**Kick-off memo: forest survey drone**

The state forest service is going to tender for battery-powered multirotor drones to map stands and inspect storm and beetle damage. Rangers cover this ground on foot today and miss much of it. Bids are scored on price and on whether district workshops can do the repairs. Plan for 100 aircraft a year.

What we need:

- **Flight:** 40 minutes on one charge, carrying a 1.2 kg sensor. Take-off mass with the sensor at most 10 kg.
- **Sensor:** it hangs below the aircraft on four M4 screws on an 80 mm square. Its top plate is 100 mm square, it is up to 200 mm tall, and it draws 1.5 A at 12 V. It must not drop if its screws or its mounting fail.
- **Fault:** if one motor stops, the aircraft must come down under control. Heading may be given up.
- **Heading:** crews work beside trucks and power lines, so heading must not rest on a magnetic compass alone.
- **Take-off space:** at most 1.7 m across the turning rotors, for forest tracks.
- **Transport:** one ranger packs it by hand, with nothing taken off or left loose, into a truck space of 900 x 900 x 600 mm.
- **Landing:** a level touchdown at 1.5 m/s leaves nothing bent.
- **Weather:** flies and lands in steady rain.
- **Upkeep:** the battery is changed without tools. A workshop replaces a damaged motor and its support without soldering.
- **Cost:** aim for 8,000 euros to produce, without sensor or ground station, with tooling spread over the first 200 aircraft.

Processes and suppliers are open. Please come back with a layout, the load cases behind it and an honest list of what remains to be tested.

---

## What one dead motor and forty minutes demand

I budget 7.45 kg for the aircraft, so 8.65 kg with the sensor: 85 N. If one motor stops, the others must carry that and still level the aircraft.

| Choice | Options | Decision |
|---|---|---|
| Rotors | Four, six or eight; 1.7 m allows propellers of 687, 547 or 449 mm | Six. Four cannot stay level on three without spinning. Eight add two motors, folds and pods against the price aim |
| Packing | Detachable or folding arms | Folding. Detaching opens six plugs in the rain and leaves loose parts |
| Arm tubes | Carbon or aluminium, 20 x 1 mm | Aluminium. Carbon saves only some 0.15 kg and costs more |
| Leg support | Belly plate alone, or plate with side frames | Side frames. A landing's 197 N m would put over 600 MPa in a 5 mm plate |

With one rotor dead and its opposite idling, four carry 21 N each.

Propellers of 547 mm would fill the 900 mm truck space when folded. I take 470 mm on motors 500 mm from the centre. That leaves 30 mm between neighbouring discs and a span of 2 x (500 + 235) = 1,470 mm.

## Rotor, motor and pack

| Case | Thrust per rotor | Torque | Motor gives |
|---|---|---|---|
| Hover | 14 N | 0.30 N m at 3,750 rpm | 0.40 N m rated |
| One rotor dead | 21 N | 0.45 N m | 0.85 N m peak |
| Limit set in the speed controllers | 30 N | 0.64 N m at 5,450 rpm | 0.85 N m peak |
| Full throttle without that limit | 40 N | 0.85 N m at 6,300 rpm | 0.85 N m peak |

The drive is direct, on the motor's own two ball bearings. Hover takes 6 x 0.3 x 393 rad/s = 707 W at the shafts, so I allow 900 W electrical. A 22.2 V, 30 Ah pack holds 666 Wh, or 44 minutes.

Blades fold on posts 22 mm from the shaft, so the propellers stay on for transport. Nothing in a motor keeps them along the arm, so each outer tube carries a captive red hook-and-loop strap, 350 mm long, that goes round both blades and the tube. Before take-off all six are wound back on their tubes.

## A hinge that flies like a solid tube

Each arm folds sideways, 234 mm out. On level ground it stays put when unlocked; folding downward, it would drop on the ranger's hand.

Full throttle would bend the joint by 40 N x 0.266 m = 10.6 N m, less about 1 N m of arm weight, and leave it almost no margin. The speed controllers therefore hold each motor to 23 A, or about 30 N, and the joint to 30 N x 0.266 m - 1 N m = 7 N m. An M30 x 1.5 sleeve pulls two pads together, 12 mm above and below the axis. At a friction of 0.1, 3 N m by hand gives about 940 N, which keeps the pads shut to some 10 N m. The pivot carries none of this. A ball detent stops the sleeve from backing off.

At the root clamp the tube sees 30 N x 416 mm / 270 mm³ = 46 MPa.

## Antennas above, two motors below

Heading comes from two satellite antennas on the side arms, 1,000 mm apart, with a compass as backup. A motor on top would put its disc in the antenna's view, so the side motors hang underneath. Their pod covers then face the rain and get gaskets.

## Landing without bending a leg

A 1.5 m/s touchdown brings 0.5 x 8.65 x 1.5² = 9.7 J, half to each leg. The struts splay 26° and absorb it in bending. In 7075 tube, 20 x 1.5 mm, that takes 1,330 N a foot and 166 N m at the socket: 441 MPa against about 503. A 1 mm wall would yield at about 1.45 m/s, and 6061 below 1 m/s.

Side frames turn the moment into a 2.3 kN pull in the belly plate and a push in the lower centre plate, 87.5 mm above it.

The legs leave 228 mm under the payload carrier.

## Keeping the sensor attached

The carrier hangs on four silicone dampers. Two headed pins catch it if they tear, and an outrigger takes the sensor's lanyard in case its screws work loose.

The hanger above them is printed and could crack. Four steel ties hold it to the belly plate, run down inside it and pass freely through the mount plate; if the hanger breaks, their washers catch that plate after 3 mm.

## Materials and processes at 100 a year

| Pieces | Material | Process | What it asks of the shape |
|---|---|---|---|
| Shells, lid, door, dock, hanger, pod covers, liners | PA12 | Powder printing | About 2 mm walls; no tools to pay for |
| Centre, belly and mount plates, payload carrier, controller tray, hub caps | 6061-T6 | Laser; jig for threads and fitted holes | Flat |
| Side frames, clamps, pods, hubs, leg sockets, tees | 6061-T6 | Milling | Cutter-sized inside corners |
| Arm tubes; struts and skids | 6061-T6; 7075-T6 | Sawing, jig drilling | Plain tube |
| Fold halves | 7075-T6 | Turning, milling | Round bodies; room on the thread for anodising |
| Lock sleeves, catch pins, spacers | 6061-T6 | Turning; the sleeve's flutes milled | Cut from one end where possible |
| Blades | PA6-GF30 | Injection moulding | Two tools, 600 blades a year from each; eye drilled afterwards |
| Skid caps | EPDM | Rubber moulding | Parts at the widest line |
| Pads, gaskets; blade washers | Foam; PTFE | Sheet cutting | Flat |
| Tether bracket | 5052-H32 | Laser and bend | One fold |
| Lenses; circuit boards | Resin; FR4 | Printing; etching | Flat backs |

Motors, potted speed controllers, pack, avionics, antennas, dampers, bearing bushes, hanger ties, blade straps and screws are bought.

## Wires through a moving joint

A power pair and a signal pair run inside each arm, with a plug at both ends; the side arms add an antenna lead. The power plug is 10.2 x 5.2 mm, 11.4 mm corner to corner, and passes the hinge's 12 mm liners. Folding draws an estimated 16 mm of loom, taken from a helix in the outer tube. Rubber grips keep that pull off the plugs.

A heavy-copper board shares out the current, 41 A in hover. Total current is held to 120 A, which still gives about 29 N a rotor, twice the weight. The sensor has its own 12 V, 2 A converter.

## Order of assembly, and of repair

1. Bond the shells; fit belly plate, side frames, leg sockets and hanger.
2. Build the lower deck with clamps, power board and dock on the bench, then lower it in.
3. Push the finished arms in from outside and plug them in.
4. Add flight controller, upper plate, payload mount, legs and lid.
5. Slide in the battery; fit the propellers last.

To change an arm, take off the lid, loosen the root's pinch and set screws and unplug the loom through the upper plate's window. The battery slides out of the tail behind a door with two captive knobs.

Propellers are not keyed to their motors, so the two hands could be swapped. Each blade is to have its hand marked by laser on its upper face, and each pod and root clamp the hand that belongs there; the model doesn't have these marks yet. After work on a propeller or an arm, a run with the aircraft tied down must show that every rotor turns the right way and lifts.

## Check against the brief

The model that follows has neither the larger pack nor the arm fuses called for below; both hold up its release.

- **40 minutes with 1.2 kg:** missed; 44 by calculation at the budgeted mass, but just under 40 at 9.29 kg, with the pack empty.
- **10 kg:** met at the 8.65 kg budget. The aluminium build may come to 8.09 kg empty, or 9.29 kg with the sensor: still inside, but 40 minutes would then drain the pack. It must grow, within the 0.71 kg left to the limit; its size, the bay and the loads have to be worked out.
- **Sensor fit:** met; 106 mm clear for its plate, 228 mm of height, 2 A.
- **Sensor retention:** backed up at screws, dampers and hanger; the snatch is to be tested.
- **One motor out:** missed if a short in an arm is what stops the motor, since the pack's own fuse or protection may then cut off all six. The power board needs a fuse for each arm, changed without soldering. Its rating, over the 21 A that a rotor draws at 30 N, and its place on the crowded board have to be worked out, and tests must show that it blows before the pack cuts off. After any other failure thrust suffices, but 0.45 N m is over the motors' 0.40 N m rating, so it must land soon; control on four rotors, each held to 30 N, is to be tested.
- **Heading:** two antennas and a compass; accuracy to be tested.
- **1.7 m:** met, 1.47 m.
- **Truck space:** fits, in a 780 mm circle, 529 mm high, with the blades strapped along their arms; transport is to be tested.
- **1.5 m/s landing:** to be drop-tested. At 9.29 kg the struts would see 457 MPa of their 503, so their wall must be worked out afresh with the larger pack. The legs have no damper. A tilted landing at 1 m/s may put 56 N m on a tee, an estimated 200 MPa.
- **Rain:** to be tested. The body is vented and drained, not sealed.
- **Battery without tools, arm without solder:** met.
- **Cost:** not costed; parts, labour and tooling, spread over the first 200 aircraft, must be added up before release. Six rotors, aluminium tube and sheet, and printed covers serve it.

design.py (build123d, millimetres) builds the pieces and their assembly, and ends with product, the parts list, where each made piece names the folder of its shop programs. Its other words: bodies: what moves as one, the first standing still; joins: how the copies of a body hold; joints: a tree, each at 0 in the pose drawn; stops: copies that meet at the end of a range; followers: pushed along until they touch; cables: drawn only; order: each copy with the way it comes from, and how far; show: about six seconds of the product at work; yearly: how many are made in a year; spec: the ratings, loads, sizes and flows of such a product; drives: what moves each axis; tools: tool points with their payload; balances: it walks, flies, swims or balances. Part 1 of 4:

FILE: design.py
"""Six-rotor survey drone with folding arms. The nose points to -y; heights of the body count from the plane of the arms."""
import math
from functools import cache

from build123d import *


# ---------------------------------------------------------------- layout
ARM_Z = 423                                   # arm plane over the floor
MOTOR_R = 500
ARMS = range(6)
ARM_PITCH = 60
HANGING = (0, 3)                              # the side motors hang under their antennas
SPIN = (1, -1, 1, -1, 1, -1)                  # 1: anticlockwise from above
PROP_ANGLE = (84, 148, 24, 87, 147, 38)
CLEAR = {2: 2.4, 2.5: 2.9, 3: 3.4, 4: 4.5, 5: 5.5}    # ISO 273 clearance holes
PITCH = {2.5: 0.45, 3: 0.5, 4: 0.7, 5: 0.8}
LEAD_IN = 0.5

# ---------------------------------------------------------------- arms
TUBE_D = 20
TUBE_WALL, STRUT_WALL = 1, 1.5
TUBE_SEAT = TUBE_D + 0.1                      # clamped seats
TUBE_BOND = TUBE_D + 0.2                      # bonded seats
END_PLAY = 0.4                                # at a tube's far end, for the saw's tolerance
PIN_D, PIN_L, PIN_HEAD = 2.5, 3, (4.6, 1.6)    # ISO 8746 grooved pins, which end at the tube's bore and leave the loom its way
GROOVED = 0.04                                # what a grooved or sprung pin is drawn over its hole
SET_SCREW_L, SET_SCREW_TIP, SET_SCREW_SEAT = 5, 0.5, 3.2    # M4 with a cone point, and its countersink in the tube
BOLT_HOLE = 3.2
CLAMP_R, CLAMP_L, CLAMP_W, CLAMP_H = 73, 22, 34, 30
CLAMP_STOP, CLAMP_WAY, SLIT = 2, 16, 1.5
CLAMP_SCREW_X, CLAMP_SCREW_Y, CLAMP_BOLT_X, CLAMP_SET_X = -3, 13.5, 4, -4
LANE, POWER_D, SIGNAL_D, COAX_D = 4.5, 3, 1.6, 1.8    # how far an arm's leads lie from its axis, and their sizes
GRIP_D, GRIP_L, GRIP_SUNK = 19.8, 8, 10       # the rubber that grips them at each end, and how deep it sits at the pod's
FOLD_R = 234
FOLD_RANGE = 93
STRAP_R, STRAP_D, STRAP_W = 350, 36, 16       # the strap for an arm's folded blades, as wound on the tube for flight
FITTING_D, FORK_L, TONGUE_L = 23.5, 46, 45
SOCKET_L, PIN_FROM_END = 27, 4.5
PILOT_D, FLANGE_L = 28, 7.5
SEAT_Y, SEAT_Z, SEAT_H = 3.4, 10.5, 0.3       # the two pads that the halves meet on: half their width, their inner edge, their height
WAY_D, WAY_Y, LINER_D, LINER_L = 14, -3.5, 12, 15    # the liner passes an XT30 plug
THREAD_D, THREAD_PITCH, THREAD_X = 30, 1.5, (-12.5, -6)
THREAD_ALLOWANCE = 0.1                        # off the fork's thread and onto the sleeve's, for 6g/6H after anodising
PIVOT_Y, PIVOT_D, KNUCKLE_R, KNUCKLE_ROOT = 8, 4, 4.5, 3.5
PIVOT_L, PIVOT_THREAD, PIVOT_HEAD, PIVOT_PLAY = 10, 4.5, (7, 2), 0.05    # the shoulder screw
PIVOT_BUSH, PIVOT_FLANGE = (5.5, 3), (9, 0.75)      # outside and length of a bush and of its flange
DISC_SPRING, DISC_FREE, DISC_GAP = (3.2, 7, 0.6), 0.85, 0.65    # DIN 6796: bore, outside and strip; its height, free and as set
TONGUE_T, CHEEK_Z, SPOT_D = 5, 5.5, 8.5
KNUCKLE_PLAY = 0.02                           # on bare metal; the cheeks' anodising fills it
SLOT_DEPTH, CHEEK_DEPTH, CHEEK_CORNER, STOP_X = 4.7, 6.2, 9, 1.5
KEY_W, KEY_H, KEY_PLAY = 6, 3, 0.05
ROOM_END = 10.5                               # of the room behind each tube
DETENT_X, DETENT_D, DETENT_END = -16, 27.6, -19     # the plunger's place, and the collar that carries it
PLUNGER, PLUNGER_COLLAR, PLUNGER_BALL, PLUNGER_STROKE = (4, 4), (4.6, 1), 3, 0.8
SKIRT_D, FLUTES, FLUTE_DEPTH, FLUTE_L = 30.2, 36, 0.4, 4.5
RING_BORE, RING_CORD, RING_X, RING_GROOVE, GROOVE_D = 23, 1.5, 9.75, 2, 26
SLEEVE_D, SLEEVE_X = 33, (-18, 12)
SLEEVE_RELIEF, PILOT_LEAD_IN = 3, (0.7, 1)    # the cone that the fork enters by: on the diameter, and long
SLEEVE_TRAVEL = TONGUE_L - PIN_FROM_END - PIN_HEAD[0] / 2 - SLEEVE_X[1]

# ---------------------------------------------------------------- pods, about the motor's axis
POD_W, POD_H, POD_NOSE, POD_CORNER = 44, 28, 30, 14
NECK_W, NECK_X, NECK_END, SHOULDER_X = 28, -50, -42, -20
SPIGOT_D, SPIGOT_X = 23, -79
LUG_W, LUG_Z, LUG_X, LUG_L, PINCH_Z = 12, -18.5, -72, 8, -14.8
BOSS_D, MOTOR_Z = 42, 18
COVER_T, POD_EDGE = 2.5, 0.8
POD_WALL, POD_CEILING, POD_ROOM_X = 2, 12, -39
ROOM_X, ROOM_Y, ROOM_NECK, ROOM_NOSE = (-17, 18.5), POD_W / 2 - POD_WALL, 13, 10.5
POD_TUBE_X, POD_SET_X, POD_WAY = -41, -47, 14
BUSH_T, BUSH_L, BUSH_BORE = 1, 3.5, 12
POD_SLIT, POD_SLIT_X = 2, -55
COUNTERBORE_D, MOTOR_FLOOR = 6.5, 3
PHASE_X, PHASE_SLOT, PHASE_SLEEVE_L = 14.5, (9, 4.4), 9
POD_BOTTOM = COVER_T - POD_H / 2
COVER_SCREWS = [(x, s * y) for x, y in ((23, 15), (-22, 17)) for s in (1, -1)]
POST_D, POST_H = 28, 24
HUMP_X, HUMP_H = (-48, -16), 2                     # the antenna cover's raised back
POD_GASKET, POD_GASKET_T, POD_GASKET_GAP = (0.1, 1.7), 1, 0.7    # its edges, from the cavity's
WEEP_X, WEEP_D = (-13, 13), 2.5
DRAIN_D, DRAIN_Z = 2, 15.3                         # from the motor screws' counterbores
ANTENNA_D, ANTENNA_H, ANTENNA_FOOT_D, ANTENNA_FOOT_H = 25, 68, 28, 19
STUD_D, STUD_PITCH, STUD_L = 10, 0.75, 10.5
SEAL_CORD, SEAL_SEAT = 2, (15.2, 1.5)              # the O-ring round a stud, and its recess
ESC, ESC_X, ESC_EAR_T = (40, 22, 10), -13, 2.5
ESC_SCREWS = [(-9.5, s * 14.5) for s in (1, -1)]
ESC_PAD_T, ESC_GAP = 1, 0.8
ESC_Z = POD_CEILING - ESC_GAP - ESC[2]
ESC_PLUG_AT, ESC_PORT_AT = (-7, -6), (-31, 7.5)    # the mouths of its two sockets

# ---------------------------------------------------------------- motors and propellers
MOTOR_D, MOTOR_H = 52, 32
BASE_H, BAND_Z, RIM_Z = 8.5, (9, 22), 26
BASE_CONE, BASE_SLOTS, BASE_SLOT = 4, 12, (2, 6)
SHAFT_D, MOTOR_PCD, PROP_PCD = 5, 25, 12
MOTOR_BEARINGS = ((2.5, 11, 5), (20, 13, 4))       # height, outside and width of the 685 and the 695
MOTOR_SCREW_ANGLES = (45, 135, 225, 315)
MOTOR_SCREWS = [(MOTOR_PCD / 2 * math.cos(math.radians(a)), MOTOR_PCD / 2 * math.sin(math.radians(a))) for a in MOTOR_SCREW_ANGLES]
HUB_L, HUB_W, HUB_T, HUB_CAP_T = 60, 20, 4, 2
BLADE_PIVOT, HUB_BLOCK_L = 22, 25
ROOT_W, ROOT_T = 18, 4.5
EYE_BUSH = (6, 7, 4)                               # bore, outside and length
HUB_POST_D, WASHER_D, WASHER_T = 5.95, 16, 0.5
POST_PILOT, CAP_WASHER = 1.5, (3.2, 9, 0.8)        # how far a post enters the cap, and the ISO 7093 washer over it
BLADE_RANGE = 93
HUB_GAP = ROOT_T + 2 * WASHER_T
BLADE_Z = MOTOR_Z + MOTOR_H + HUB_T + WASHER_T + ROOT_T / 2
NECK_L, BLADE_EDGE, BLADE_NOSE, BLADE_DROOP = 10, 0.8, 0.3, 7
# Blade stations from the pivot: span, leading edge, width in plan, pitch angle, thickness.
BLADE_ROOT = [(16, 9, 19, 6, 4.4), (24, 9, 22.5, 14, 4.1), (32, 9, 28, 20, 3.7), (39, 9, 34, 22, 3.3)]
BLADE_SPAN = [(78, 9, 32, 14.5, 2.8), (117, 8.5, 28.5, 10.5, 2.4), (156, 7.3, 25, 8.3, 2), (197, 5, 21, 6.8, 1.7)]
BLADE_TIP = [(206, 3.5, 19, 6.5, 1.5), (213, -1, 13.5, 6.3, 1.3)]

# ---------------------------------------------------------------- body
WALL, LAP_H = 2, 5
NOSE_Y, TAIL_Y, CHEEK_X, CHEEK_ANGLE = -145, 112, 34, 16
UPPER_X, LOWER_X, FLOOR_X = 90, 84, 74
RIM_TOP, WAIST_Z, CHINE_Z, FLOOR_Z = 18, (-20, -28), -90, -108
CORNER_X, CORNER_Y, TAIL_CORNER = 80, -122, (78, 100)
PANEL_Y, PANEL_X, PANEL_WING, PANEL_KNEE = -149, 21, 42, -12
CAMERA_Z, CAMERA_SCREW_X, CAMERA_SEAT_Y, LENS_D = -30, 14, -139, 14
LENS_CORD, LENS_GROOVE, LENS_SEAL_Y = 1.5, (16.4, 2.1), -147.5    # the O-ring round the camera's lens
SHOULDER_OUT, SHOULDER_Y, SHOULDER_Z = 114, 28, (15, -26)
COLLAR_D, COLLAR_R = 27, {1: 138, 2: 138, 4: 160, 5: 160}
RIB_Y, RIB_PITCH, RIB_COUNT, RIB_Z, RIB_W = -8, 8, 16, (-31, -90), 2.4
SLASH_AT, SLASH_ANGLE, SLASH_PITCH, SLASH_W, SLASH_L, SLASH_STEP = (24, -5), 40, 9, 5, (36, 26, 15), -1.5
LENS_BACK, LAMP_DEPTH, LAMP_SCREWS = 1.5, 8, ((-16, -19), (11, -19))
CHEEK_FIELDS = ([(25, -82), (43, -82), (43, -28), (36, -28), (25, -40)], [(17, -100), (19, -100), (19, -33), (17, -33)], [(12, 13.5), (41, 13.5), (41, 15), (13, 15)])
CHEEK_SCOOP, CHEEK_SCOOP_DEPTH = [(27, -80), (43, -80), (43, -45), (28, -61)], 3
VENT, PILOT_HOLE, GROMMET_BORE, GROMMET_D = (2, 40), 1.7, 9, 12
DRAINS = [(s * 58, y) for y in (-118, 95) for s in (1, -1)]
SMA_AT, SMA_D, SMA_PITCH = (-105, -SHOULDER_Y, -17), 6.35, 0.706    # 1/4-36 UNS
ELBOW_OUT, ELBOW_W = 13.5, 7
WHIP_OUT, WHIP_BEND, WHIP_DROP, WHIP_D, WHIP_TIP_D, WHIP_TIP_L = 22, 10, 55, 6.5, 8.5, 32
GASKET_T, GASKET_GAP = 2, 1.3
LID_Z, LID_EDGE_Z, LID_FLAT_X, LID_FLAT_Y = 33, 23, 70, (-108, 98)
LID_SCREWS = [(s * 83.5, y) for y in (-90, 70) for s in (1, -1)]
LID_SEAT_Z, LID_HOLE, LID_WELL = 22, 3.8, 6.5      # the holes take up the scatter of two prints
DECK, DECK_Y, DECK_H, SWITCH_Y, SWITCH_W, SWITCH_SINK = (68, 82), -61, 3, -62, 24, 1.5
PLINTH, PLINTH_H, ANTENNA_Y = (38, 46), 2, 70
SCOOP_X, SCOOP_W, SCOOP_Y, SCOOP_H = 63, 12, (-38, 36), 3.5
INSERT_D, INSERT_L = 4, 5

# ---------------------------------------------------------------- frame, battery and avionics
PLATE_T, PLATE_R = 2, 84
POSTS = [(sx * 64, sy * 37) for sx in (1, -1) for sy in (1, -1)]
BELLY, BELLY_T, BELLY_TAPER, BELLY_WINDOW = (145, 78), 5, (40, 19), (70, 40)
BELLY_TOP = FLOOR_Z + WALL + BELLY_T
PLATE_Z = CLAMP_H / 2
FRAME_H = -PLATE_Z - PLATE_T - BELLY_TOP
FRAME_X, FRAME_TOP_X, FRAME_WEB_X, FRAME_KNEE = (47.5, BELLY[0] / 2), 58, (59, 61), 12    # a side frame's depth, where its taper ends, its web, and where the taper starts
FRAME_FOOT, FRAME_FOOT_T, FRAME_FLANGE, FRAME_CORNER = 15, 7, 4.5, 3.2
HORN_Y, HORN_H = (23.5, 41), (14, 10)              # the inner and outer edge of the pads under the lower plate
FRAME_SCREWS = [(x, math.copysign(28, y)) for x, y in POSTS]
BATTERY = (90, 204, 72)                            # 6S 30 Ah pack
VOLTS = 22.2
HANDLE, HANDLE_BAR = (64, 22), (5, 10)             # the room for fingers, and the bow's section
BATTERY_PLAY, BATTERY_HEADROOM = 1.5, 2            # for the pack's tolerance and swelling
BAY_PAD, GUIDE_PLAY, GUIDE_RIM, GUIDE_RAMP = (24, 14, 3), 0.4, 2, 6    # the foam that holds the pack, and the hard rim round it
CRADLE_Y, CRADLE_Z = (-60, 78), 22                 # the side pads, over the belly plate
MOUTH_L, MOUTH_FLARE, BLIND_LEAD_IN = 8, 2.5, 2
DOCK_Y = TAIL_Y - BATTERY[1]
DOCK_T, DOCK_SCREWS, ROOF_T, RAIL_H = 4, ((42, -111), (-42, -111)), 1.5, 8
ROOF_Y = 74
ROOF_SCREWS = [(sx * 12, sy * ROOF_Y) for sx in (1, -1) for sy in (1, -1)]
SOCKET, SOCKET_Z, SOCKET_EAR, SOCKET_EAR_T, SOCKET_IN = (36, 18), -62, 27, 5, 10
SOCKET_Y = DOCK_Y - 1 - SOCKET_EAR_T
FLOAT, FLOAT_D, FLOAT_LIP, SHOULDER_D = 1.5, 9, 1, 4    # how far the socket gives on its rubber bushes, and their sizes
BULKHEAD_Y = SOCKET_Y - FLOAT_LIP
DOOR, DOOR_T, DOOR_SCREW_X, DOOR_BOSS_H = (144, 84), 6, 63, 9
DOOR_PAD, DOOR_PAD_Z, DOOR_PAD_SQUEEZE = (60, 8, 5), 21, 1.5
DOOR_INSERT, DOOR_BOSS_L, KNOB, THUMB_L = (5, 6), 8, (16, 13), 16
DOOR_Z = BELLY_TOP + BATTERY[2] / 2
BOARD_R, BOARD_T, BOARD_LIFT, BOARD_HOLE_D = 50, 2, 6, 3.2
BOARD_Z = -PLATE_Z + BOARD_LIFT
BOARD_SCREWS = [(sx * 34, sy * 32) for sx in (1, -1) for sy in (1, -1)]
PLUG_R, PLUG, PLUG_NOSE, PLUG_PITCH = 35, (10.2, 5.2, 13), (8.8, 3.8, 6), 5    # AMASS XT30
SOCKET_BASE = 3                                    # of an arm's socket, under its nose
BATTERY_PADS = ((-5, -49.5), (5, -49.5))
OUTLETS = {"controller": (0, 36), "backup": (-43, 12), "radio": (0, 47), "payload": (43, -12), "lamps": (-43, -12)}    # clear of the tray
BALLS = [(sx * 41.5, sy * 24) for sx in (1, -1) for sy in (1, -1)]
BALL_D, BALL_WALL, BALL_NECK = 12, 0.9, 6
DAMPER_H, TRAY_T, TAPE_T = 12, 2, 1
TRAY_Z = BOARD_Z + BOARD_T + DAMPER_H
CONTROLLER = (54, 39, 17)
RECEIVER, RECEIVER_Y, RADIO, RADIO_Y, UNIT_SCREW_X = (48, 30, 10), -101, (54, 22, 24), 95, 18
PORT = (5, 4, 3)                                   # a unit's latching socket: wide, high and proud
LEAD_AT, COMPASS_LEAD_AT = (22, -114), (-64, -34)

# ---------------------------------------------------------------- legs and payload mount
SKID_X, SKID_D, SKID_L, SPLAY = 210, 16, 326, 26
CAP_D, CAP_MOUTH_D, CAP_L, CAP_END = 26, 19, 32, 6
TEE_D, TEE_H, TEE_RUN_D, TEE_RUN_L, TEE_BOLT_Z = 25, 40, 21, 44, 29
STRUT_FOOT, STRUT_LEAD_IN, SKID_SEAT = 10.5, 0.8, SKID_D + 0.1
TEE_BOSS_D, TEE_EDGE, TEE_BLEND, TEE_SHOULDER = 8, 1, 3, 8
LEG_L = (ARM_Z + FLOOR_Z + WALL - CAP_D / 2) / math.cos(math.radians(SPLAY))
LEG_X = SKID_X - LEG_L * math.sin(math.radians(SPLAY))
LEG_SOCKET_W, LEG_SOCKET_L, LEG_SEAT_L, LEG_BOLT = 25.5, 54, 37, 10
LEG_HEEL, LEG_HEEL_H, LEG_BOLT_HOLE = 14.5, 15, 4.2
LEG_SAW_D, LEG_SAW_AT = 40, (-28.5, 16)            # the slit's round end: its centre, beside the strut and over the mouth
LEG_SCREWS = [(x, y) for x in (-9.5, 6) for y in (6.5, -6.5)]
LEG_LEAD_Z, LEG_LEAD_HOLE, COMPASS_LEAD_D = -23, 6, 2    # where the compass's lead leaves the socket
COMPASS, HOLDER_L = (10, 5, 20), 70
HANGER, HANGER_H = (72, 104), 57
HANGER_ROOF, LIMITER_D, LIMITER_L = 3, 5, 8
TIE_D, TIE_L, TIE_STUD, TIE_HOLE = 5, 55, 12, 6    # the steel ties that hold the hanger, and catch the mount plate if it breaks
HANGER_SCREWS = [(sx * 20, sy * 33) for sx in (1, -1) for sy in (1, -1)]
HANGER_INSERTS = [(sx * 31.5, sy * 47.5) for sx in (1, -1) for sy in (1, -1)]
MOUNT, CARRIER, MOUNT_T = (110, 160), (136, 168), 1.5
MOUNT_Z = FLOOR_Z - HANGER_H - MOUNT_T
SPACER_D, SPACER_L = 6, 15
CARRIER_Z = MOUNT_Z - DAMPER_H - SPACER_L - MOUNT_T
DAMPERS = [(sx * 42, sy * 73) for sx in (1, -1) for sy in (1, -1)]
PAYLOAD_HOLES, CLINCH_NUT, CLINCH_SHANK = 80, (7.9, 2), (5.4, 0.9)    # four M4 clinch nuts on a square
OUTLET_Y, OUTLET_EAR = -75, 11
MOUNT_LEAD_AT, DATA_AT = (0, -70), (-18, -60)
CATCHES = [(s * 45.5, -s * 59) for s in (1, -1)]    # clear of the payload's plate
CATCH_D, CATCH_HOLE, CATCH_HEAD, CATCH_PLAY = 6, 11, (15, 2), 3
CATCH_L = SPACER_L + DAMPER_H + MOUNT_T + CATCH_PLAY
BRACKET_X, BRACKET_Z, BRACKET_DROP, BRACKET_SCREWS = (42, 92), (9, 17), 7, ((52, -76), (61, -76))

UP, DOWN, AFT, AHEAD, OUT, IN = (0, 0, 1), (0, 0, -1), (0, 1, 0), (0, -1, 0), (1, 0, 0), (-1, 0, 0)
ON_BASE = (Align.CENTER, Align.CENTER, Align.MIN)


# ================================================================ features
def sin(degrees):
    return math.sin(math.radians(degrees))


def cos(degrees):
    return math.cos(math.radians(degrees))


def mirrored(half):
    """The corners of an outline that is symmetric about x = 0, from those of its right half."""
    return [*half, *((-x, y) for x, y in reversed(half) if x)]


def polygon(corners, radius=0, inset=0):
    """A face through corners (x, y) or (x, y, radius)."""
    area = sum(a[0] * b[1] - a[1] * b[0] for a, b in zip(corners, [*corners[1:], corners[0]]))
    corners = corners if area > 0 else corners[::-1]
    with BuildSketch() as sketch:
        Polygon(*(c[:2] for c in corners), align=None)
        for c in corners:
            if r := c[2] if len(c) > 2 else radius:
                fillet(sketch.vertices().sort_by_distance((*c[:2], 0))[0], r)
        if inset:
            offset(amount=-inset, kind=Kind.INTERSECTION)
    return sketch.sketch.face()


def prism(face, plane, start, end, mode=Mode.ADD):
    """Extrudes a face on a plane, between two distances along its normal."""
    extrude(plane.offset(start) * face, end - start, dir=plane.z_dir, mode=mode)


def rods(starts, d, length, mode=Mode.ADD):
    """Cylinders, each from a point along a direction."""
    with Locations(*(Plane(at, z_dir=along) for at, along in starts)):
        Cylinder(d / 2, length, align=ON_BASE, mode=mode)


def rod(at, along, d, length, mode=Mode.ADD):
    rods([(at, along)], d, length, mode)


def block(x, y, z, mode=Mode.ADD):
    """A box between pairs of coordinates."""
    with Locations((min(x), min(y), min(z))):
        Box(*(abs(b - a) for a, b in (x, y, z)), align=Align.MIN, mode=mode)


def turned(profile, axis=Axis.Z, mode=Mode.ADD):
    """Revolves a profile of (diameter, place along the axis)."""
    corners = [(d / 2, h, *r) for d, h, *r in profile]
    plane = Plane.XZ if axis == Axis.Z else Plane((0, 0, 0), (0, 0, 1), (0, 1, 0))
    revolve(plane * polygon(corners), axis, mode=mode)


def hole(at, along, d, depth, **more):
    return {"at": list(at), "along": list(along), "d": d, "depth": depth, **more}


def tapped(at, along, size, depth, through=False):
    """A metric thread; its core hole goes three pitches deeper."""
    return hole(at, along, round(size - PITCH[size], 2), depth + (2 if through else 3) * PITCH[size], tap=size, tap_depth=depth)


def drill(holes):
    for h in holes:
        rod(h["at"], h["along"], h.get("ream", h["d"]), h["depth"], Mode.SUBTRACT)
        if "tap" in h:
            rod(h["at"], h["along"], h["tap"], h["tap_depth"], Mode.SUBTRACT)
        if h.get("pointed"):
            with Locations(Plane(h["at"], z_dir=h["along"]).offset(h["depth"])):
                Cone(h["d"] / 2, 0, 0.3 * h["d"], align=ON_BASE, mode=Mode.SUBTRACT)
        if "countersink" in h:
            with Locations(Plane(h["at"], z_dir=h["along"])):
                Cone(h["countersink"] / 2, 0, h["countersink"] / 2, align=ON_BASE, mode=Mode.SUBTRACT)


def lead_in(at, along, d, size=LEAD_IN):
    with Locations(Plane(at, z_dir=along)):
        Cone(d / 2 + size, d / 2 - size, 2 * size, align=ON_BASE, mode=Mode.SUBTRACT)


def seal_seat(at, along):
    """The recess for the O-ring round a stud"""
    rod(at, along, *SEAL_SEAT, Mode.SUBTRACT)


def threads(holes):
    return [{"male": False, "d": h["tap"], "pitch": PITCH[h["tap"]], "from": h["at"], "to": [a + b * h["tap_depth"] for a, b in zip(h["at"], h["along"])]} for h in holes if "tap" in h]


def thread(male, d, pitch, start, end):
    return {"male": male, "d": d, "pitch": pitch, "from": list(start), "to": list(end)}


def polar(r, degrees, across=0):
    return (r * cos(degrees) - across * sin(degrees), r * sin(degrees) + across * cos(degrees))


def circles(spots, d):
    with Locations(*spots):
        Circle(d / 2, mode=Mode.SUBTRACT)


def sheet(face, thickness, holes=()):
    with BuildPart() as part:
        prism(face, Plane.XY, 0, thickness)
        drill(holes)
    return part.part


FRONT = Plane((0, 0, 0), (1, 0, 0), (0, -1, 0))     # sketches x, z; the normal points to the nose
SIDE = Plane.YZ


# ================================================================ shell and lid
def cheek(side):
    """The outer face of a cheek: x runs outward along it, y up on the right and down on the left, z out of the body."""
    return Plane((side * CHEEK_X, NOSE_Y, 0), (side * cos(CHEEK_ANGLE), sin(CHEEK_ANGLE), 0), (side * sin(CHEEK_ANGLE), -cos(CHEEK_ANGLE), 0))


def lamp_place(side):
    """On the cheek, in the middle of the longest slash, with x along it."""
    return cheek(side).location * Pos(SLASH_AT[0], side * SLASH_AT[1]) * Rot(0, 0, -side * SLASH_ANGLE)


def slashes(side, play=0):
    with BuildSketch() as sketch:
        for k, length in enumerate(SLASH_L):
            with Locations((k * SLASH_STEP, -side * k * SLASH_PITCH)):
                RectangleRounded(length + 2 * play, SLASH_W + 2 * play, 1.5 + play)
    return sketch.sketch


def body_plan(inset=0):
    corner_y = NOSE_Y + (CORNER_X - CHEEK_X) * sin(CHEEK_ANGLE) / cos(CHEEK_ANGLE)
    return polygon(mirrored([(CHEEK_X, NOSE_Y), (CORNER_X, corner_y), (UPPER_X, CORNER_Y), (UPPER_X, TAIL_CORNER[1]), (TAIL_CORNER[0], TAIL_Y)]), inset=inset)


def tub(inset):
    """The faceted lower body, or the room in it."""
    section = mirrored([(FLOOR_X, FLOOR_Z), (LOWER_X, CHINE_Z), (LOWER_X, WAIST_Z[1]), (UPPER_X + 3, WAIST_Z[0] + 4), (UPPER_X + 3, LID_Z)])
    shoulder = mirrored([(LOWER_X, WAIST_Z[1]), (SHOULDER_OUT, SHOULDER_Z[1]), (SHOULDER_OUT, SHOULDER_Z[0]), (UPPER_X, RIM_TOP)])
    shoulder_plan = mirrored([(SHOULDER_OUT - 3, -SHOULDER_Y), (SHOULDER_OUT + 3, 6 - SHOULDER_Y), (SHOULDER_OUT + 3, SHOULDER_Y - 6), (SHOULDER_OUT - 3, SHOULDER_Y)])
    with BuildPart() as shoulders:
        prism(polygon(shoulder, inset=inset), FRONT, -SHOULDER_OUT, SHOULDER_OUT)
        prism(polygon(shoulder_plan, inset=inset), Plane.XY, FLOOR_Z, LID_Z, Mode.INTERSECT)
    with BuildPart() as part:
        prism(body_plan(inset), Plane.XY, FLOOR_Z, RIM_TOP + inset)
        prism(polygon(section, inset=inset), FRONT, -2 * TAIL_Y, -2 * NOSE_Y, Mode.INTERSECT)
        add(shoulders.part)
    return part.part


def nose_panel(grow):
    return polygon(mirrored([(PANEL_X + grow, FLOOR_Z + 4 - grow), (PANEL_X + grow, PANEL_KNEE - grow / 2), (PANEL_WING + grow, RIM_TOP - 3 - grow / 2), (PANEL_WING + grow, RIM_TOP)]))


LEG_BOLTS = [(s * (LEG_X + x), s * y) for s in (1, -1) for x, y in LEG_SCREWS]
DOOR_SCREWS = [(s * DOOR_SCREW_X, TAIL_Y, DOOR_Z) for s in (1, -1)]
DOOR_INSERTS = [(x, y - DOOR_BOSS_L, z) for x, y, z in DOOR_SCREWS]    # set from inside, so that the battery pulls them onto a shoulder
CAMERA_BOSSES = [((s * CAMERA_SCREW_X, CAMERA_SEAT_Y, CAMERA_Z), (0, -1, 0)) for s in (1, -1)]
BAY_X = BATTERY[0] / 2 + BATTERY_PLAY
INSIDE_Z = FLOOR_Z + WALL
BAY_TOP = BELLY_TOP + BATTERY[2] + BATTERY_HEADROOM
SEAM_Z = -30


def shell_skin():
    with BuildPart() as part:
        add(tub(0))
        # Collars round the corner arms
        rods([((*polar(r, k * ARM_PITCH), 0), (*polar(-1, k * ARM_PITCH), 0)) for k, r in COLLAR_R.items()], COLLAR_D, 20)
        # Cheeks: a dimple, a sunk field, a seam and a brow
        rods([(cheek(s).from_local_coords((29, s * 7, 0)), -cheek(s).z_dir) for s in (1, -1)], 6, 1, Mode.SUBTRACT)
        for s in (1, -1):
            for field in CHEEK_FIELDS:
                prism(polygon([(u, s * v) for u, v in field]), cheek(s), -0.8, 1, Mode.SUBTRACT)
    return part.part


def nose_window(inset=0):
    """In the shells' front wall, and the hollow of the panel over it"""
    return polygon(mirrored([(PANEL_X - WALL, INSIDE_Z + 6), (PANEL_X - WALL, PANEL_KNEE)]), inset=inset)


def make_nose_panel():
    """Carries the camera, and straps the two shells together."""
    with BuildPart() as part:
        loft([FRONT.offset(-NOSE_Y - 4) * nose_panel(4), FRONT.offset(-PANEL_Y) * nose_panel(0)], ruled=True)
        prism(body_plan(), Plane.XY, FLOOR_Z, RIM_TOP, Mode.SUBTRACT)
        # Shield and bezel
        prism(polygon(mirrored([(11, PANEL_KNEE + 2), (PANEL_WING - 9, RIM_TOP - 1)])), FRONT, -PANEL_Y, 1 - PANEL_Y)
        prism(polygon(mirrored([(0, -5), (16, 14)])), FRONT, -PANEL_Y - 0.5, 1 - PANEL_Y, Mode.SUBTRACT)
        rod((0, PANEL_Y, CAMERA_Z), (0, -1, 0), 22, 1.5)
        # A spigot that enters the window, the camera's bosses, and the groove for its seal
        prism(nose_window(0.2), FRONT, -NOSE_Y - WALL, -NOSE_Y)
        prism(nose_window(1.4), FRONT, -NOSE_Y - WALL, -PANEL_Y - WALL, Mode.SUBTRACT)
        rods(CAMERA_BOSSES, 5.5, CAMERA_SEAT_Y - PANEL_Y - 1)
        rods(CAMERA_BOSSES, PILOT_HOLE, 6, Mode.SUBTRACT)
        rod((0, PANEL_Y, CAMERA_Z), AFT, LENS_GROOVE[0] + 2 * WALL, NOSE_Y - PANEL_Y)
        rod((0, PANEL_Y - 1.5, CAMERA_Z), AFT, LENS_D + 0.6, 6, Mode.SUBTRACT)
        rod((0, LENS_SEAL_Y - LENS_GROOVE[1] / 2, CAMERA_Z), AFT, *LENS_GROOVE, Mode.SUBTRACT)
    return part.part


# The faces that the bay's pads are stuck to; x runs along the bay, z toward the pack
PAD_GAP = BATTERY_HEADROOM
ROOF_PADS = [Plane((0, s * ROOF_Y, BAY_TOP), AFT, DOWN) for s in (1, -1)]
SIDE_PADS = [Plane((s * (BATTERY[0] / 2 + PAD_GAP), y, BELLY_TOP + CRADLE_Z), AFT, (-s, 0, 0)) for s in (1, -1) for y in CRADLE_Y]
GUIDE_L, GUIDE_W = BAY_PAD[0] + 2 * (GUIDE_RIM + GUIDE_RAMP), BAY_PAD[1] + 2 * GUIDE_RIM


def pad_guide():
    """A ramped rim round a pad. In a knock the pack meets it after 0.4, well inside the 1.5 that its socket floats"""
    with BuildPart() as part:
        prism(polygon(mirrored([(GUIDE_L / 2, -0.5), (GUIDE_L / 2, 0), (GUIDE_L / 2 - GUIDE_RAMP, PAD_GAP - GUIDE_PLAY)])), FRONT, -GUIDE_W / 2, GUIDE_W / 2)
        Box(BAY_PAD[0] + 0.6, BAY_PAD[1] + 0.6, PAD_GAP, align=ON_BASE, mode=Mode.SUBTRACT)
    return part.part


def cradles():
    """Carry the side pads; each stands on a rail and is braced to the chine"""
    face, top = BATTERY[0] / 2 + PAD_GAP, BELLY_TOP + CRADLE_Z + GUIDE_W / 2
    brace = [(face + 1, INSIDE_Z - 1), (FLOOR_X - 1, INSIDE_Z - 1), (LOWER_X - 1, CHINE_Z), (face + 1, top)]
    with BuildPart() as part:
        for s in (1, -1):
            for y in CRADLE_Y:
                block((s * face, s * (face + WALL)), (y - GUIDE_L / 2, y + GUIDE_L / 2), (INSIDE_Z, top))
                prism(polygon([(s * x, z) for x, z in brace]), FRONT, -y - 1.5, -y + 1.5)
        with Locations(*SIDE_PADS):
            add(pad_guide())
    return part.part


def shell_fittings():
    """Bosses for lid, door, dock and lamps, the backs of the scoops, and the battery's rails, cradles and mouth"""
    rail = [(BAY_X - 6, INSIDE_Z), (BAY_X + WALL, INSIDE_Z), (BAY_X + WALL, BELLY_TOP + RAIL_H), (BAY_X, BELLY_TOP + RAIL_H), (BAY_X, BELLY_TOP), (BAY_X - 6, BELLY_TOP)]
    with BuildPart() as part:
        for x, y in LID_SCREWS:
            s = math.copysign(1, x)
            prism(polygon([(x - s * 4.5, RIM_TOP), (x - s * 4.5, RIM_TOP - 8), (s * (UPPER_X - 1), RIM_TOP - 18), (s * (UPPER_X - 1), RIM_TOP)]), FRONT, -y - 4.5, -y + 4.5)
        rods([(at, (0, -1, 0)) for at in DOOR_SCREWS], 11, DOOR_BOSS_L)
        block((-BAY_X - 2 * MOUTH_FLARE, BAY_X + 2 * MOUTH_FLARE), (TAIL_Y - MOUTH_L, TAIL_Y - 1), (INSIDE_Z - 1, BAY_TOP + 2 * MOUTH_FLARE))
        rods([((x, y, INSIDE_Z), UP) for x, y in DOCK_SCREWS], 9, INSERT_L + 1)
        rods(lamp_bosses(), 5, LAMP_DEPTH - 1)
        for s in (1, -1):
            prism(polygon([(u, s * v) for u, v in CHEEK_SCOOP], inset=-1.5), cheek(s), -CHEEK_SCOOP_DEPTH - 1.5, -1)
            for start, end in ((DOCK_Y + 12, -BELLY[1] / 2 - 0.5), (BELLY[1] / 2 + 0.5, TAIL_Y - 1)):
                prism(polygon([(s * x, z) for x, z in rail]), FRONT, -end, -start)
        add(cradles())
    return part.part


def lamp_bosses():
    return [(Plane(lamp_place(s)).from_local_coords((u, s * v, -LAMP_DEPTH)), cheek(s).z_dir) for s in (1, -1) for u, v in LAMP_SCREWS]


def bay_section(grow=0):
    return polygon(mirrored([(BAY_X + grow, BELLY_TOP - grow), (BAY_X + grow, BAY_TOP + grow)]))


def shell_openings():
    with BuildPart() as part:
        # Nose window, slashes, scoops and telemetry socket
        prism(nose_window(), FRONT, -NOSE_Y - WALL, -NOSE_Y)
        for s in (1, -1):
            prism(slashes(s, 0.2), Plane(lamp_place(s)), -WALL - 1, 1)
            prism(polygon([(u, s * v) for u, v in CHEEK_SCOOP]), cheek(s), -CHEEK_SCOOP_DEPTH, 1)
        rod(SMA_AT, (0, 1, 0), 6.6, WALL)
        # Ways for the arms, the battery, the leg sockets, the screws, the leads of payload and compass, and rain water
        rods([((*polar(PLATE_R, k * ARM_PITCH), 0), (*polar(1, k * ARM_PITCH), 0)) for k in ARMS], TUBE_D + 0.8, PLATE_R)
        prism(bay_section(), FRONT, -TAIL_Y, MOUTH_L - TAIL_Y)
        loft([FRONT.offset(2 * MOUTH_FLARE - TAIL_Y) * bay_section(), FRONT.offset(-TAIL_Y) * bay_section(MOUTH_FLARE)], ruled=True)
        for s in (1, -1):
            block((s * (LEG_X - LEG_HEEL - 0.4), s * LOWER_X), (-LEG_SOCKET_W / 2 - 0.4, LEG_SOCKET_W / 2 + 0.4), (FLOOR_Z, INSIDE_Z + 0.4))
        for spots, d in ((HANGER_SCREWS, LIMITER_D + 0.3), ([LEAD_AT, COMPASS_LEAD_AT], GROMMET_D), (DRAINS, 3)):
            rods([((x, y, FLOOR_Z), UP) for x, y in spots], d, WALL)
        # Seats for inserts and pilot holes
        rods([((x, y, RIM_TOP), DOWN) for x, y in LID_SCREWS], INSERT_D, INSERT_L + 2)
        rods([(at, (0, 1, 0)) for at in DOOR_INSERTS], *DOOR_INSERT)
        rods([(at, (0, 1, 0)) for at in DOOR_INSERTS], 4.2, DOOR_BOSS_L)
        rods([((x, y, INSIDE_Z), UP) for x, y in DOCK_SCREWS], INSERT_D, INSERT_L + 1)
        rods(lamp_bosses(), PILOT_HOLE, 6)
    return part.part


@cache
def shell():
    rib = [(LOWER_X - 1, RIB_Z[1]), (LOWER_X + 4, RIB_Z[1] + 5), (LOWER_X + 4, RIB_Z[0] - 3), (LOWER_X - 1, RIB_Z[0])]
    with BuildPart() as ribs:
        for s in (1, -1):
            prism(polygon([(s * x, z) for x, z in rib]), FRONT, -RIB_W / 2, RIB_W / 2)
    with BuildPart() as part:
        add(shell_skin())
        add(tub(WALL), mode=Mode.SUBTRACT)
        add(shell_fittings())
        add(shell_openings(), mode=Mode.SUBTRACT)
        # Ribs down the flanks; air for the battery enters between them
        with Locations((0, RIB_Y)), GridLocations(0, RIB_PITCH, 1, RIB_COUNT):
            add(ribs.part)
        with Locations((0, RIB_Y, sum(RIB_Z) / 2)), GridLocations(0, RIB_PITCH, 1, RIB_COUNT - 1):
            Box(2 * UPPER_X, VENT[0], VENT[1], mode=Mode.SUBTRACT)
    return part.part


def make_upper_shell():
    with BuildPart() as part:
        add(shell())
        split(bisect_by=Plane.XY.offset(SEAM_Z), keep=Keep.TOP)
    return part.part


def make_lower_shell():
    x = LOWER_X - WALL
    lap = [(x, SEAM_Z - LAP_H), (x, SEAM_Z), (x - 0.1, SEAM_Z), (x - 0.1, SEAM_Z + LAP_H - 1), (x - 0.7, SEAM_Z + LAP_H), (x - 1.6, SEAM_Z + LAP_H), (x - 1.6, SEAM_Z - 2)]
    with BuildPart() as part:
        add(shell())
        split(bisect_by=Plane.XY.offset(SEAM_Z), keep=Keep.BOTTOM)
        # Laps that locate the upper shell for bonding
        for s in (1, -1):
            for start, end in ((CORNER_Y, -SHOULDER_Y), (SHOULDER_Y, TAIL_CORNER[1])):
                prism(polygon([(s * u, z) for u, z in lap]), FRONT, -end, -start)
    return part.part


def crown(inset):
    """The faceted lid, or the room under it."""
    front, back = LID_FLAT_Y
    facets = [[(-LID_FLAT_X, back, LID_Z), (LID_FLAT_X, back, LID_Z), (0, TAIL_Y, LID_EDGE_Z)]]
    for s in (1, -1):
        facets.append([(s * LID_FLAT_X, front, LID_Z), (s * LID_FLAT_X, back, LID_Z), (s * UPPER_X, 0, LID_EDGE_Z)])
        facets.append([(0, front - 18, LID_Z), (s * LID_FLAT_X, front + 12, LID_Z), (s * UPPER_X, CORNER_Y, LID_EDGE_Z + 4)])
    with BuildPart() as part:
        prism(body_plan(inset), Plane.XY, RIM_TOP + GASKET_GAP, LID_Z - inset)
        if not inset:
            prism(polygon(mirrored([(PANEL_WING, PANEL_Y), (PANEL_WING + 4, NOSE_Y + 4)])), Plane.XY, RIM_TOP + GASKET_GAP, LID_Z)
        for a, b, c in facets:
            normal = (Vector(b) - Vector(a)).cross(Vector(c) - Vector(a))
            split(bisect_by=Plane(a, z_dir=normal * math.copysign(1, normal.Z)).offset(-inset), keep=Keep.BOTTOM)
    return part.part


@cache
def make_lid():
    deck_front, deck_back = DECK_Y - DECK[1] / 2, DECK_Y + DECK[1] / 2
    with BuildPart() as bosses:
        rods([((x, y, RIM_TOP + GASKET_GAP), UP) for x, y in LID_SCREWS], 10, LID_Z - RIM_TOP)
        add(crown(WALL / 2), mode=Mode.INTERSECT)
    with BuildPart() as part:
        add(crown(0))
        # Switch deck with its tongue and a drain from its well, the spine, the antenna plinth and two blind scoops
        with BuildSketch(Plane.XY.offset(LID_Z - 1)):
            with Locations((0, DECK_Y)):
                Rectangle(*DECK)
        extrude(amount=DECK_H + 1, taper=15)
        prism(polygon([(deck_front + 2, LID_Z + DECK_H), (deck_front + 2, LID_Z - 1), (deck_front - 28, LID_Z - 1.5)]), SIDE, -11, 11)
        block((-22, 22), (SWITCH_Y - 25, SWITCH_Y + 25), (LID_Z + DECK_H - SWITCH_SINK, LID_Z + DECK_H), Mode.SUBTRACT)
        block((-3, 3), (SWITCH_Y, deck_back), (LID_Z + DECK_H - SWITCH_SINK, LID_Z + DECK_H), Mode.SUBTRACT)
        block((-5, 5), (deck_back + 6, ANTENNA_Y), (LID_Z, LID_Z + 1.5))
        prism(polygon(mirrored([(PLINTH[0] / 2 - 5, ANTENNA_Y - 20), (PLINTH[0] / 2, ANTENNA_Y - 15), (PLINTH[0] / 2, ANTENNA_Y - 20 + PLINTH[1])])), Plane.XY, LID_Z, LID_Z + PLINTH_H)
        for s in (1, -1):
            prism(polygon([(SCOOP_Y[0], LID_Z), (SCOOP_Y[0], LID_Z + SCOOP_H), (SCOOP_Y[1], LID_Z + 1), (SCOOP_Y[1], LID_Z)]), SIDE, s * SCOOP_X - SCOOP_W / 2, s * SCOOP_X + SCOOP_W / 2)
        add(crown(WALL), mode=Mode.SUBTRACT)
        for s in (1, -1):
            prism(polygon([(SCOOP_Y[0], LID_Z), (SCOOP_Y[0], LID_Z + 2.2), (SCOOP_Y[0] + 6, LID_Z + 2), (SCOOP_Y[0] + 6, LID_Z + 0.5)]),
                  SIDE, s * SCOOP_X - SCOOP_W / 2 + 1.5, s * SCOOP_X + SCOOP_W / 2 - 1.5, Mode.SUBTRACT)
        # Screw bosses, which stop the gasket's squeeze and wall their wells in up to the roof, and lips that locate the lid
        add(bosses.part)
        for x, y in LID_SCREWS:
            rod((x, y, RIM_TOP), UP, 8.4, LID_EDGE_Z - RIM_TOP)
            rod((x, y, RIM_TOP), UP, LID_HOLE, LID_Z, Mode.SUBTRACT)
            rod((x, y, LID_SEAT_Z), UP, LID_WELL, LID_Z, Mode.SUBTRACT)
        for y, way in ((NOSE_Y + WALL, 1), (TAIL_Y - WALL, -1)):
            prism(polygon([(y + way * u, z) for u, z in ((0.8, RIM_TOP - 2), (2, RIM_TOP - 2), (2, LID_EDGE_Z), (-0.5, LID_EDGE_Z), (-0.5, RIM_TOP + 1.5), (0.3, RIM_TOP + 1.5), (0.3, RIM_TOP - 1))]), SIDE, -25, 25)
        for y, z in ((SWITCH_Y, LID_Z + DECK_H - SWITCH_SINK), (ANTENNA_Y, LID_Z + PLINTH_H)):
            rod((0, y, LID_Z - WALL), UP, STUD_D + 0.4, 10, Mode.SUBTRACT)
            seal_seat((0, y, z), DOWN)
    return part.part


def gasket_flat():
    with BuildSketch() as sketch:
        add(body_plan())
        add(body_plan(WALL), mode=Mode.SUBTRACT)
    return sketch.sketch.face()


def make_gasket():
    """Keeps rain and dust out of the lid's seam; the body is vented and drained, not sealed."""
    return sheet(gasket_flat(), GASKET_T)


def lens(side):
    back = [(-19.5, 3.6), (19.5, 3.6), (19.5, -3), (12, -13), (7, -15), (7, -22), (-12, -22), (-12, -15), (-16, -13), (-19.5, -3)]
    with BuildPart() as part:
        prism(polygon([(u, side * v) for u, v in back], 1), Plane.XY, -WALL - LENS_BACK, -WALL)
        prism(slashes(side), Plane.XY, -WALL, 0.5)
    return part.part


def make_right_lens():
    return lens(1)


def make_left_lens():
    return lens(-1)


LAMP_T, LAMP_HOLE_D, LAMP_LEAD = 1.6, 2.4, (0, -14)
LAMP_MIDDLE = sum(u for u, v in LAMP_SCREWS) / 2
LAMP_HOLES = [(u - LAMP_MIDDLE, v) for u, v in LAMP_SCREWS]


def lamp_outline():
    return polygon([(-17, -23), (17, -23), (17, -14), (9, 2), (-9, 2), (-17, -14)], 1.5)


def make_lamp_board():
    return sheet(lamp_outline(), LAMP_T, [hole((x, y, 0), UP, LAMP_HOLE_D, LAMP_T) for x, y in LAMP_HOLES])

def make_door():
    """Lies on the tail wall, with z out of the body"""
    handle_x, handle_out = HANDLE[0] / 2 + HANDLE_BAR[0], HANDLE[1] + HANDLE_BAR[0]
    with BuildPart() as part:
        with BuildSketch():
            RectangleRounded(*DOOR, 4)
        extrude(amount=3.5)
        with BuildSketch(Plane.XY.offset(3.5)):
            RectangleRounded(BATTERY[0] + 6, BATTERY[2] + 6, 4)
        extrude(amount=DOOR_T - 3.5, taper=25)
        # A hump over the battery's handle, and the pads' seat
        with BuildSketch(Plane.XY.offset(DOOR_T)):
            RectangleRounded(2 * handle_x + 13, HANDLE_BAR[1] + 13, 5)
        extrude(amount=handle_out + 1.5 + WALL - DOOR_T, taper=5)
        block((-handle_x - 2, handle_x + 2), (-HANDLE_BAR[1] / 2 - 2.5, HANDLE_BAR[1] / 2 + 2.5), (0, handle_out + 1.5), Mode.SUBTRACT)
        block((-BATTERY[0] / 2, BATTERY[0] / 2), (-BATTERY[2] / 2, BATTERY[2] / 2), (0, DOOR_PAD[2] - DOOR_PAD_SQUEEZE), Mode.SUBTRACT)
        # Bosses, in which the screws draw back as far as their retainers
        screws = [((s * DOOR_SCREW_X, 0, 0), UP) for s in (1, -1)]
        rods(screws, 14, DOOR_BOSS_H)
        rods(screws, 8.5, DOOR_BOSS_H - WALL, Mode.SUBTRACT)
        rods(screws, CLEAR[4], DOOR_BOSS_H, Mode.SUBTRACT)
    return part.part


def door_pad_flat():
    with BuildSketch() as sketch:
        RectangleRounded(*DOOR_PAD[:2], 2)
    return sketch.sketch.face()


def make_door_pad():
    return sheet(door_pad_flat(), DOOR_PAD[2])


def bay_pad_flat():
    with BuildSketch() as sketch:
        RectangleRounded(*BAY_PAD[:2], 2)
    return sketch.sketch.face()


def make_bay_pad():
    """Squeezed by a third it presses with some 50 N: two on each side and two over the pack hold it still at 4 g, so that its socket carries none of it.
    The pack slides on a facing of PTFE tape, which is not drawn"""
    return sheet(bay_pad_flat(), BAY_PAD[2])


DOCK_FOOT_Z = FLOOR_Z + WALL + INSERT_L + 1


def socket_box(y, z, play=0, mode=Mode.ADD):
    """The battery socket's body, or room for it."""
    half_w, half_h = (size / 2 + play for size in SOCKET)
    block((-half_w, half_w), y, (z - half_h, z + half_h), mode)


def make_dock():
    """The bulkhead that carries the battery's socket, and the bay's roof, which guides the pack and keeps the leads off it.
    It stands on the floor and is screwed to the lower plate, so that plugging in cannot tip it"""
    x, front, mouth, top = BAY_X + WALL, BULKHEAD_Y - DOCK_T, DOCK_Y + 10, BAY_TOP + ROOF_T
    with BuildPart() as part:
        block((-x, x), (front, mouth), (INSIDE_Z + 2, top))
        block((-x, x), (mouth, TAIL_Y - MOUTH_L - 0.5), (BAY_TOP - RAIL_H, top))
        prism(bay_section(), FRONT, -TAIL_Y, -BULKHEAD_Y, Mode.SUBTRACT)
        with Locations(*ROOF_PADS):
            add(pad_guide())
        # Two ribs stop the pack
        for s in (1, -1):
            block((-BAY_X, BAY_X), (BULKHEAD_Y, DOCK_Y), (SOCKET_Z + s * 13, SOCKET_Z + s * 15))
        for fx, fy in DOCK_SCREWS:
            block((fx - 6.5, fx + 6.5), (fy - 5, front), (DOCK_FOOT_Z, DOCK_FOOT_Z + 3))
            for s in (1, -1):
                prism(polygon([(fy - 5, DOCK_FOOT_Z + 3), (front, DOCK_FOOT_Z + 3), (front, DOCK_FOOT_Z + 25)]), SIDE, fx + s * 4.5, fx + s * 6.5)
            rod((fx, fy, DOCK_FOOT_Z), UP, CLEAR[3], 3, Mode.SUBTRACT)
        bosses = [((u, v, -PLATE_Z - PLATE_T), DOWN) for u, v in ROOF_SCREWS]
        rods(bosses, 9, -PLATE_Z - PLATE_T - top)
        rods(bosses, INSERT_D, INSERT_L + 1.5, Mode.SUBTRACT)
        socket_box((front, BULKHEAD_Y), SOCKET_Z, FLOAT, Mode.SUBTRACT)
        rods([((s * SOCKET_EAR, front, SOCKET_Z), AFT) for s in (1, -1)], FLOAT_D, DOCK_T, Mode.SUBTRACT)
        for z in (SOCKET_Z + 24, SOCKET_Z - 26):
            block((-28, 28), (front, BULKHEAD_Y), (z - 6, z + 6), Mode.SUBTRACT)
    return part.part


# ================================================================ centre frame
CLAMP_SCREWS = [polar(CLAMP_R + CLAMP_SCREW_X, k * ARM_PITCH, s * CLAMP_SCREW_Y) for s in (-1, 1) for k in ARMS]
CLAMP_BOLTS = [polar(CLAMP_R + CLAMP_BOLT_X, k * ARM_PITCH) for k in ARMS]
SET_SCREWS = [polar(CLAMP_R + CLAMP_SET_X, k * ARM_PITCH) for k in ARMS]
CLINCH_HOLES = [hole((x, y, PLATE_T), DOWN, 4.2, PLATE_T + 1) for x, y in BOARD_SCREWS]


def centre_plate_flat(window, ledge_y, ledge_depth, wide_holes, screws=()):
    with BuildSketch() as sketch:
        add(polygon([polar(PLATE_R, k * ARM_PITCH, s * (CLAMP_W / 2 + 1)) for k in ARMS for s in (-1, 1)]))
        with Locations((0, ledge_y - math.copysign(10, ledge_y))):
            RectangleRounded(2 * UNIT_SCREW_X + 14, ledge_depth + 20, 4)
        add(polygon([polar(window / cos(30), 30 + k * ARM_PITCH) for k in ARMS], 12), mode=Mode.SUBTRACT)
        circles([*CLAMP_SCREWS, *CLAMP_BOLTS, *POSTS, *screws, (UNIT_SCREW_X, ledge_y), (-UNIT_SCREW_X, ledge_y)], CLEAR[3])
        circles(wide_holes, CLEAR[4])
    return sketch.sketch.face()


def lower_plate_flat():
    return centre_plate_flat(36, RADIO_Y, 16, FRAME_SCREWS, ROOF_SCREWS)


def upper_plate_flat():
    """The arms' plugs are reached through its window, and their set screws through holes of their own, so an arm comes off with the plate in place."""
    return centre_plate_flat(54, RECEIVER_Y, 16, SET_SCREWS)


def make_lower_plate():
    return sheet(lower_plate_flat(), PLATE_T, CLINCH_HOLES)


def make_upper_plate():
    return sheet(upper_plate_flat(), PLATE_T)


BELLY_HOLES = [*(tapped((x, y, 0), UP, 3, BELLY_T + 1, through=True) for x, y in HANGER_SCREWS), *(hole((x, y, 0), UP, CLEAR[5], BELLY_T + 1) for x, y in LEG_BOLTS)]


def belly_plate_flat():
    """Carries battery and payload, and ties the two legs together; it is clamped between their sockets and the side frames."""
    (x, y), (shoulder, end) = (size / 2 for size in BELLY), BELLY_TAPER
    with BuildSketch() as sketch:
        add(polygon(mirrored([(shoulder, -y), (x, -end), (x, end), (shoulder, y)]), 4))
        RectangleRounded(*BELLY_WINDOW, 8, mode=Mode.SUBTRACT)
    return sketch.sketch.face()


def make_belly_plate():
    return sheet(belly_plate_flat(), BELLY_T, BELLY_HOLES)


FRAME_HOLES = [*(hole((x, y, 0), UP, CLEAR[5], FRAME_FOOT_T + 1) for x, y in LEG_BOLTS if x > 0),
               *(tapped((x, y, FRAME_H), DOWN, size, depth) for spots, size, depth in ((POSTS, 3, 7), (FRAME_SCREWS, 4, 9.5)) for x, y in spots if x > 0)]


def frame_edge(z):
    """How far the side frame's slanting edge lies from its middle."""
    return FRAME_FOOT + (HORN_Y[1] - FRAME_FOOT) * z / (FRAME_H - HORN_H[1])


def frame_outline():
    return polygon(mirrored([(FRAME_FOOT, 0), (HORN_Y[1], FRAME_H - HORN_H[1]), (HORN_Y[1], FRAME_H)]))


def frame_pocket_corners():
    """Between the foot, the flanges and the horns; open at the top."""
    throat = FRAME_H - 1.5 * HORN_H[0]
    return mirrored([*((frame_edge(z) - FRAME_FLANGE, z) for z in (FRAME_FOOT_T, throat)), (HORN_Y[0], FRAME_H - HORN_H[0]), (HORN_Y[0], FRAME_H + HORN_H[0])])


def frame_pocket():
    return polygon(frame_pocket_corners(), FRAME_CORNER)


def make_side_frame():
    """An H-section that stands on the belly plate, which is z = 0, over a leg's socket. It takes the leg's moment
    as a pull in the belly plate and a push in the lower plate, and passes the thrust down"""
    with BuildPart() as part:
        prism(frame_outline(), SIDE, *FRAME_X)
        prism(polygon([(FRAME_X[0], FRAME_KNEE), (FRAME_TOP_X, FRAME_H), (FRAME_X[0], FRAME_H)]), FRONT, -HORN_Y[1], HORN_Y[1], Mode.SUBTRACT)
        for start, end in ((FRAME_X[0], FRAME_WEB_X[0]), (FRAME_WEB_X[1], FRAME_X[1])):
            prism(frame_pocket(), SIDE, start, end, Mode.SUBTRACT)
        drill(FRAME_HOLES)
    return part.part


CLAMP_HOLES = [
    tapped((CLAMP_SCREW_X, -CLAMP_SCREW_Y, CLAMP_H / 2), DOWN, 3, 8),
    tapped((CLAMP_SCREW_X, -CLAMP_SCREW_Y, -CLAMP_H / 2), UP, 3, 8),
    hole((CLAMP_SCREW_X, CLAMP_SCREW_Y, CLAMP_H / 2), DOWN, CLEAR[3], CLAMP_H / 2 - SLIT / 2 + 0.2),
    tapped((CLAMP_SCREW_X, CLAMP_SCREW_Y, -CLAMP_H / 2), UP, 3, CLAMP_H / 2, through=True),
    tapped((CLAMP_BOLT_X, 0, CLAMP_H / 2), DOWN, 3, 7, through=True),
    tapped((CLAMP_BOLT_X, 0, -CLAMP_H / 2), UP, 3, 7, through=True),
    tapped((CLAMP_SET_X, 0, CLAMP_H / 2), DOWN, 4, 7, through=True)]


def clamp_outline():
    """Across the arm: waisted on the solid side."""
    w, h = CLAMP_W / 2, CLAMP_H / 2
    return polygon([(-w, -h, 1), (w, -h, 1), (w, h, 1), (-w, h, 1), (-w, 5, 1), (4 - w, 0, 6), (-w, -5, 1)])


def make_root_clamp():
    with BuildPart() as part:
        prism(clamp_outline(), SIDE, -CLAMP_L / 2, CLAMP_L / 2)
        rod((CLAMP_L / 2, 0, 0), (-1, 0, 0), TUBE_SEAT, CLAMP_L - CLAMP_STOP, Mode.SUBTRACT)
        rod((CLAMP_L / 2, 0, 0), (-1, 0, 0), CLAMP_WAY, CLAMP_L, Mode.SUBTRACT)
        lead_in((CLAMP_L / 2, 0, 0), (-1, 0, 0), TUBE_SEAT)
        block((-CLAMP_L, CLAMP_L), (0, CLAMP_W), (-SLIT / 2, SLIT / 2), Mode.SUBTRACT)
        drill(CLAMP_HOLES)
    return part.part


def board_outline():
    return polygon([polar(BOARD_R / cos(30), 30 + k * ARM_PITCH) for k in ARMS], 6)


def make_power_board():
    pins = [polar(PLUG_R, k * ARM_PITCH, s * PLUG_PITCH / 2) for k in ARMS for s in (1, -1)]
    holes = ((BOARD_SCREWS, BOARD_HOLE_D), (BALLS, BALL_NECK), (BATTERY_PADS, 4.4), (pins, 1.8))
    return sheet(board_outline(), BOARD_T, [hole((x, y, 0), UP, d, BOARD_T) for spots, d in holes for x, y in spots])


def tray_flat():
    x, y = BALLS[0]
    quarter = [(CONTROLLER[0] / 2 + 2, 12, 4), (x + 5.5, y - 4.5, 2), (x + 5.5, y + 5.5, 4), (x - 5, y + 5.5, 2), (CONTROLLER[0] / 2 - 6, CONTROLLER[1] / 2 + 1, 4)]
    half = [*((u, -v, r) for u, v, r in reversed(quarter)), *quarter]
    with BuildSketch() as sketch:
        add(polygon([*half, *((-u, v, r) for u, v, r in reversed(half))]))
        circles(BALLS, BALL_NECK)
    return sketch.sketch.face()


def make_tray():
    return sheet(tray_flat(), TRAY_T)


def tape_flat():
    with BuildSketch() as sketch:
        RectangleRounded(CONTROLLER[0] - 4, CONTROLLER[1] - 4, 2)
    return sketch.sketch.face()


def make_tape():
    return sheet(tape_flat(), TAPE_T)


# ================================================================ tubes
INNER_TUBE_R = CLAMP_R - CLAMP_L / 2 + CLAMP_STOP
OUTER_TUBE_R = FOLD_R + TONGUE_L - SOCKET_L
INNER_TUBE_L = FOLD_R - FORK_L + SOCKET_L - INNER_TUBE_R - END_PLAY
OUTER_TUBE_L = MOTOR_R + POD_TUBE_X - BUSH_T - OUTER_TUBE_R - END_PLAY
STRUT_L = round(LEG_L - LEG_SOCKET_L + LEG_SEAT_L - STRUT_FOOT - END_PLAY, 1)


def cross_hole(x, along, d, size=BOLT_HOLE):
    return hole((x, -along[1] * d / 2, -along[2] * d / 2), along, size, d + 1)


def cone_seat(x, along):
    """In one wall; a set screw's point centres in it, and clocks the tube without play."""
    return hole((x, -along[1] * TUBE_D / 2, -along[2] * TUBE_D / 2), along, PIN_D, TUBE_WALL + 1, countersink=SET_SCREW_SEAT)
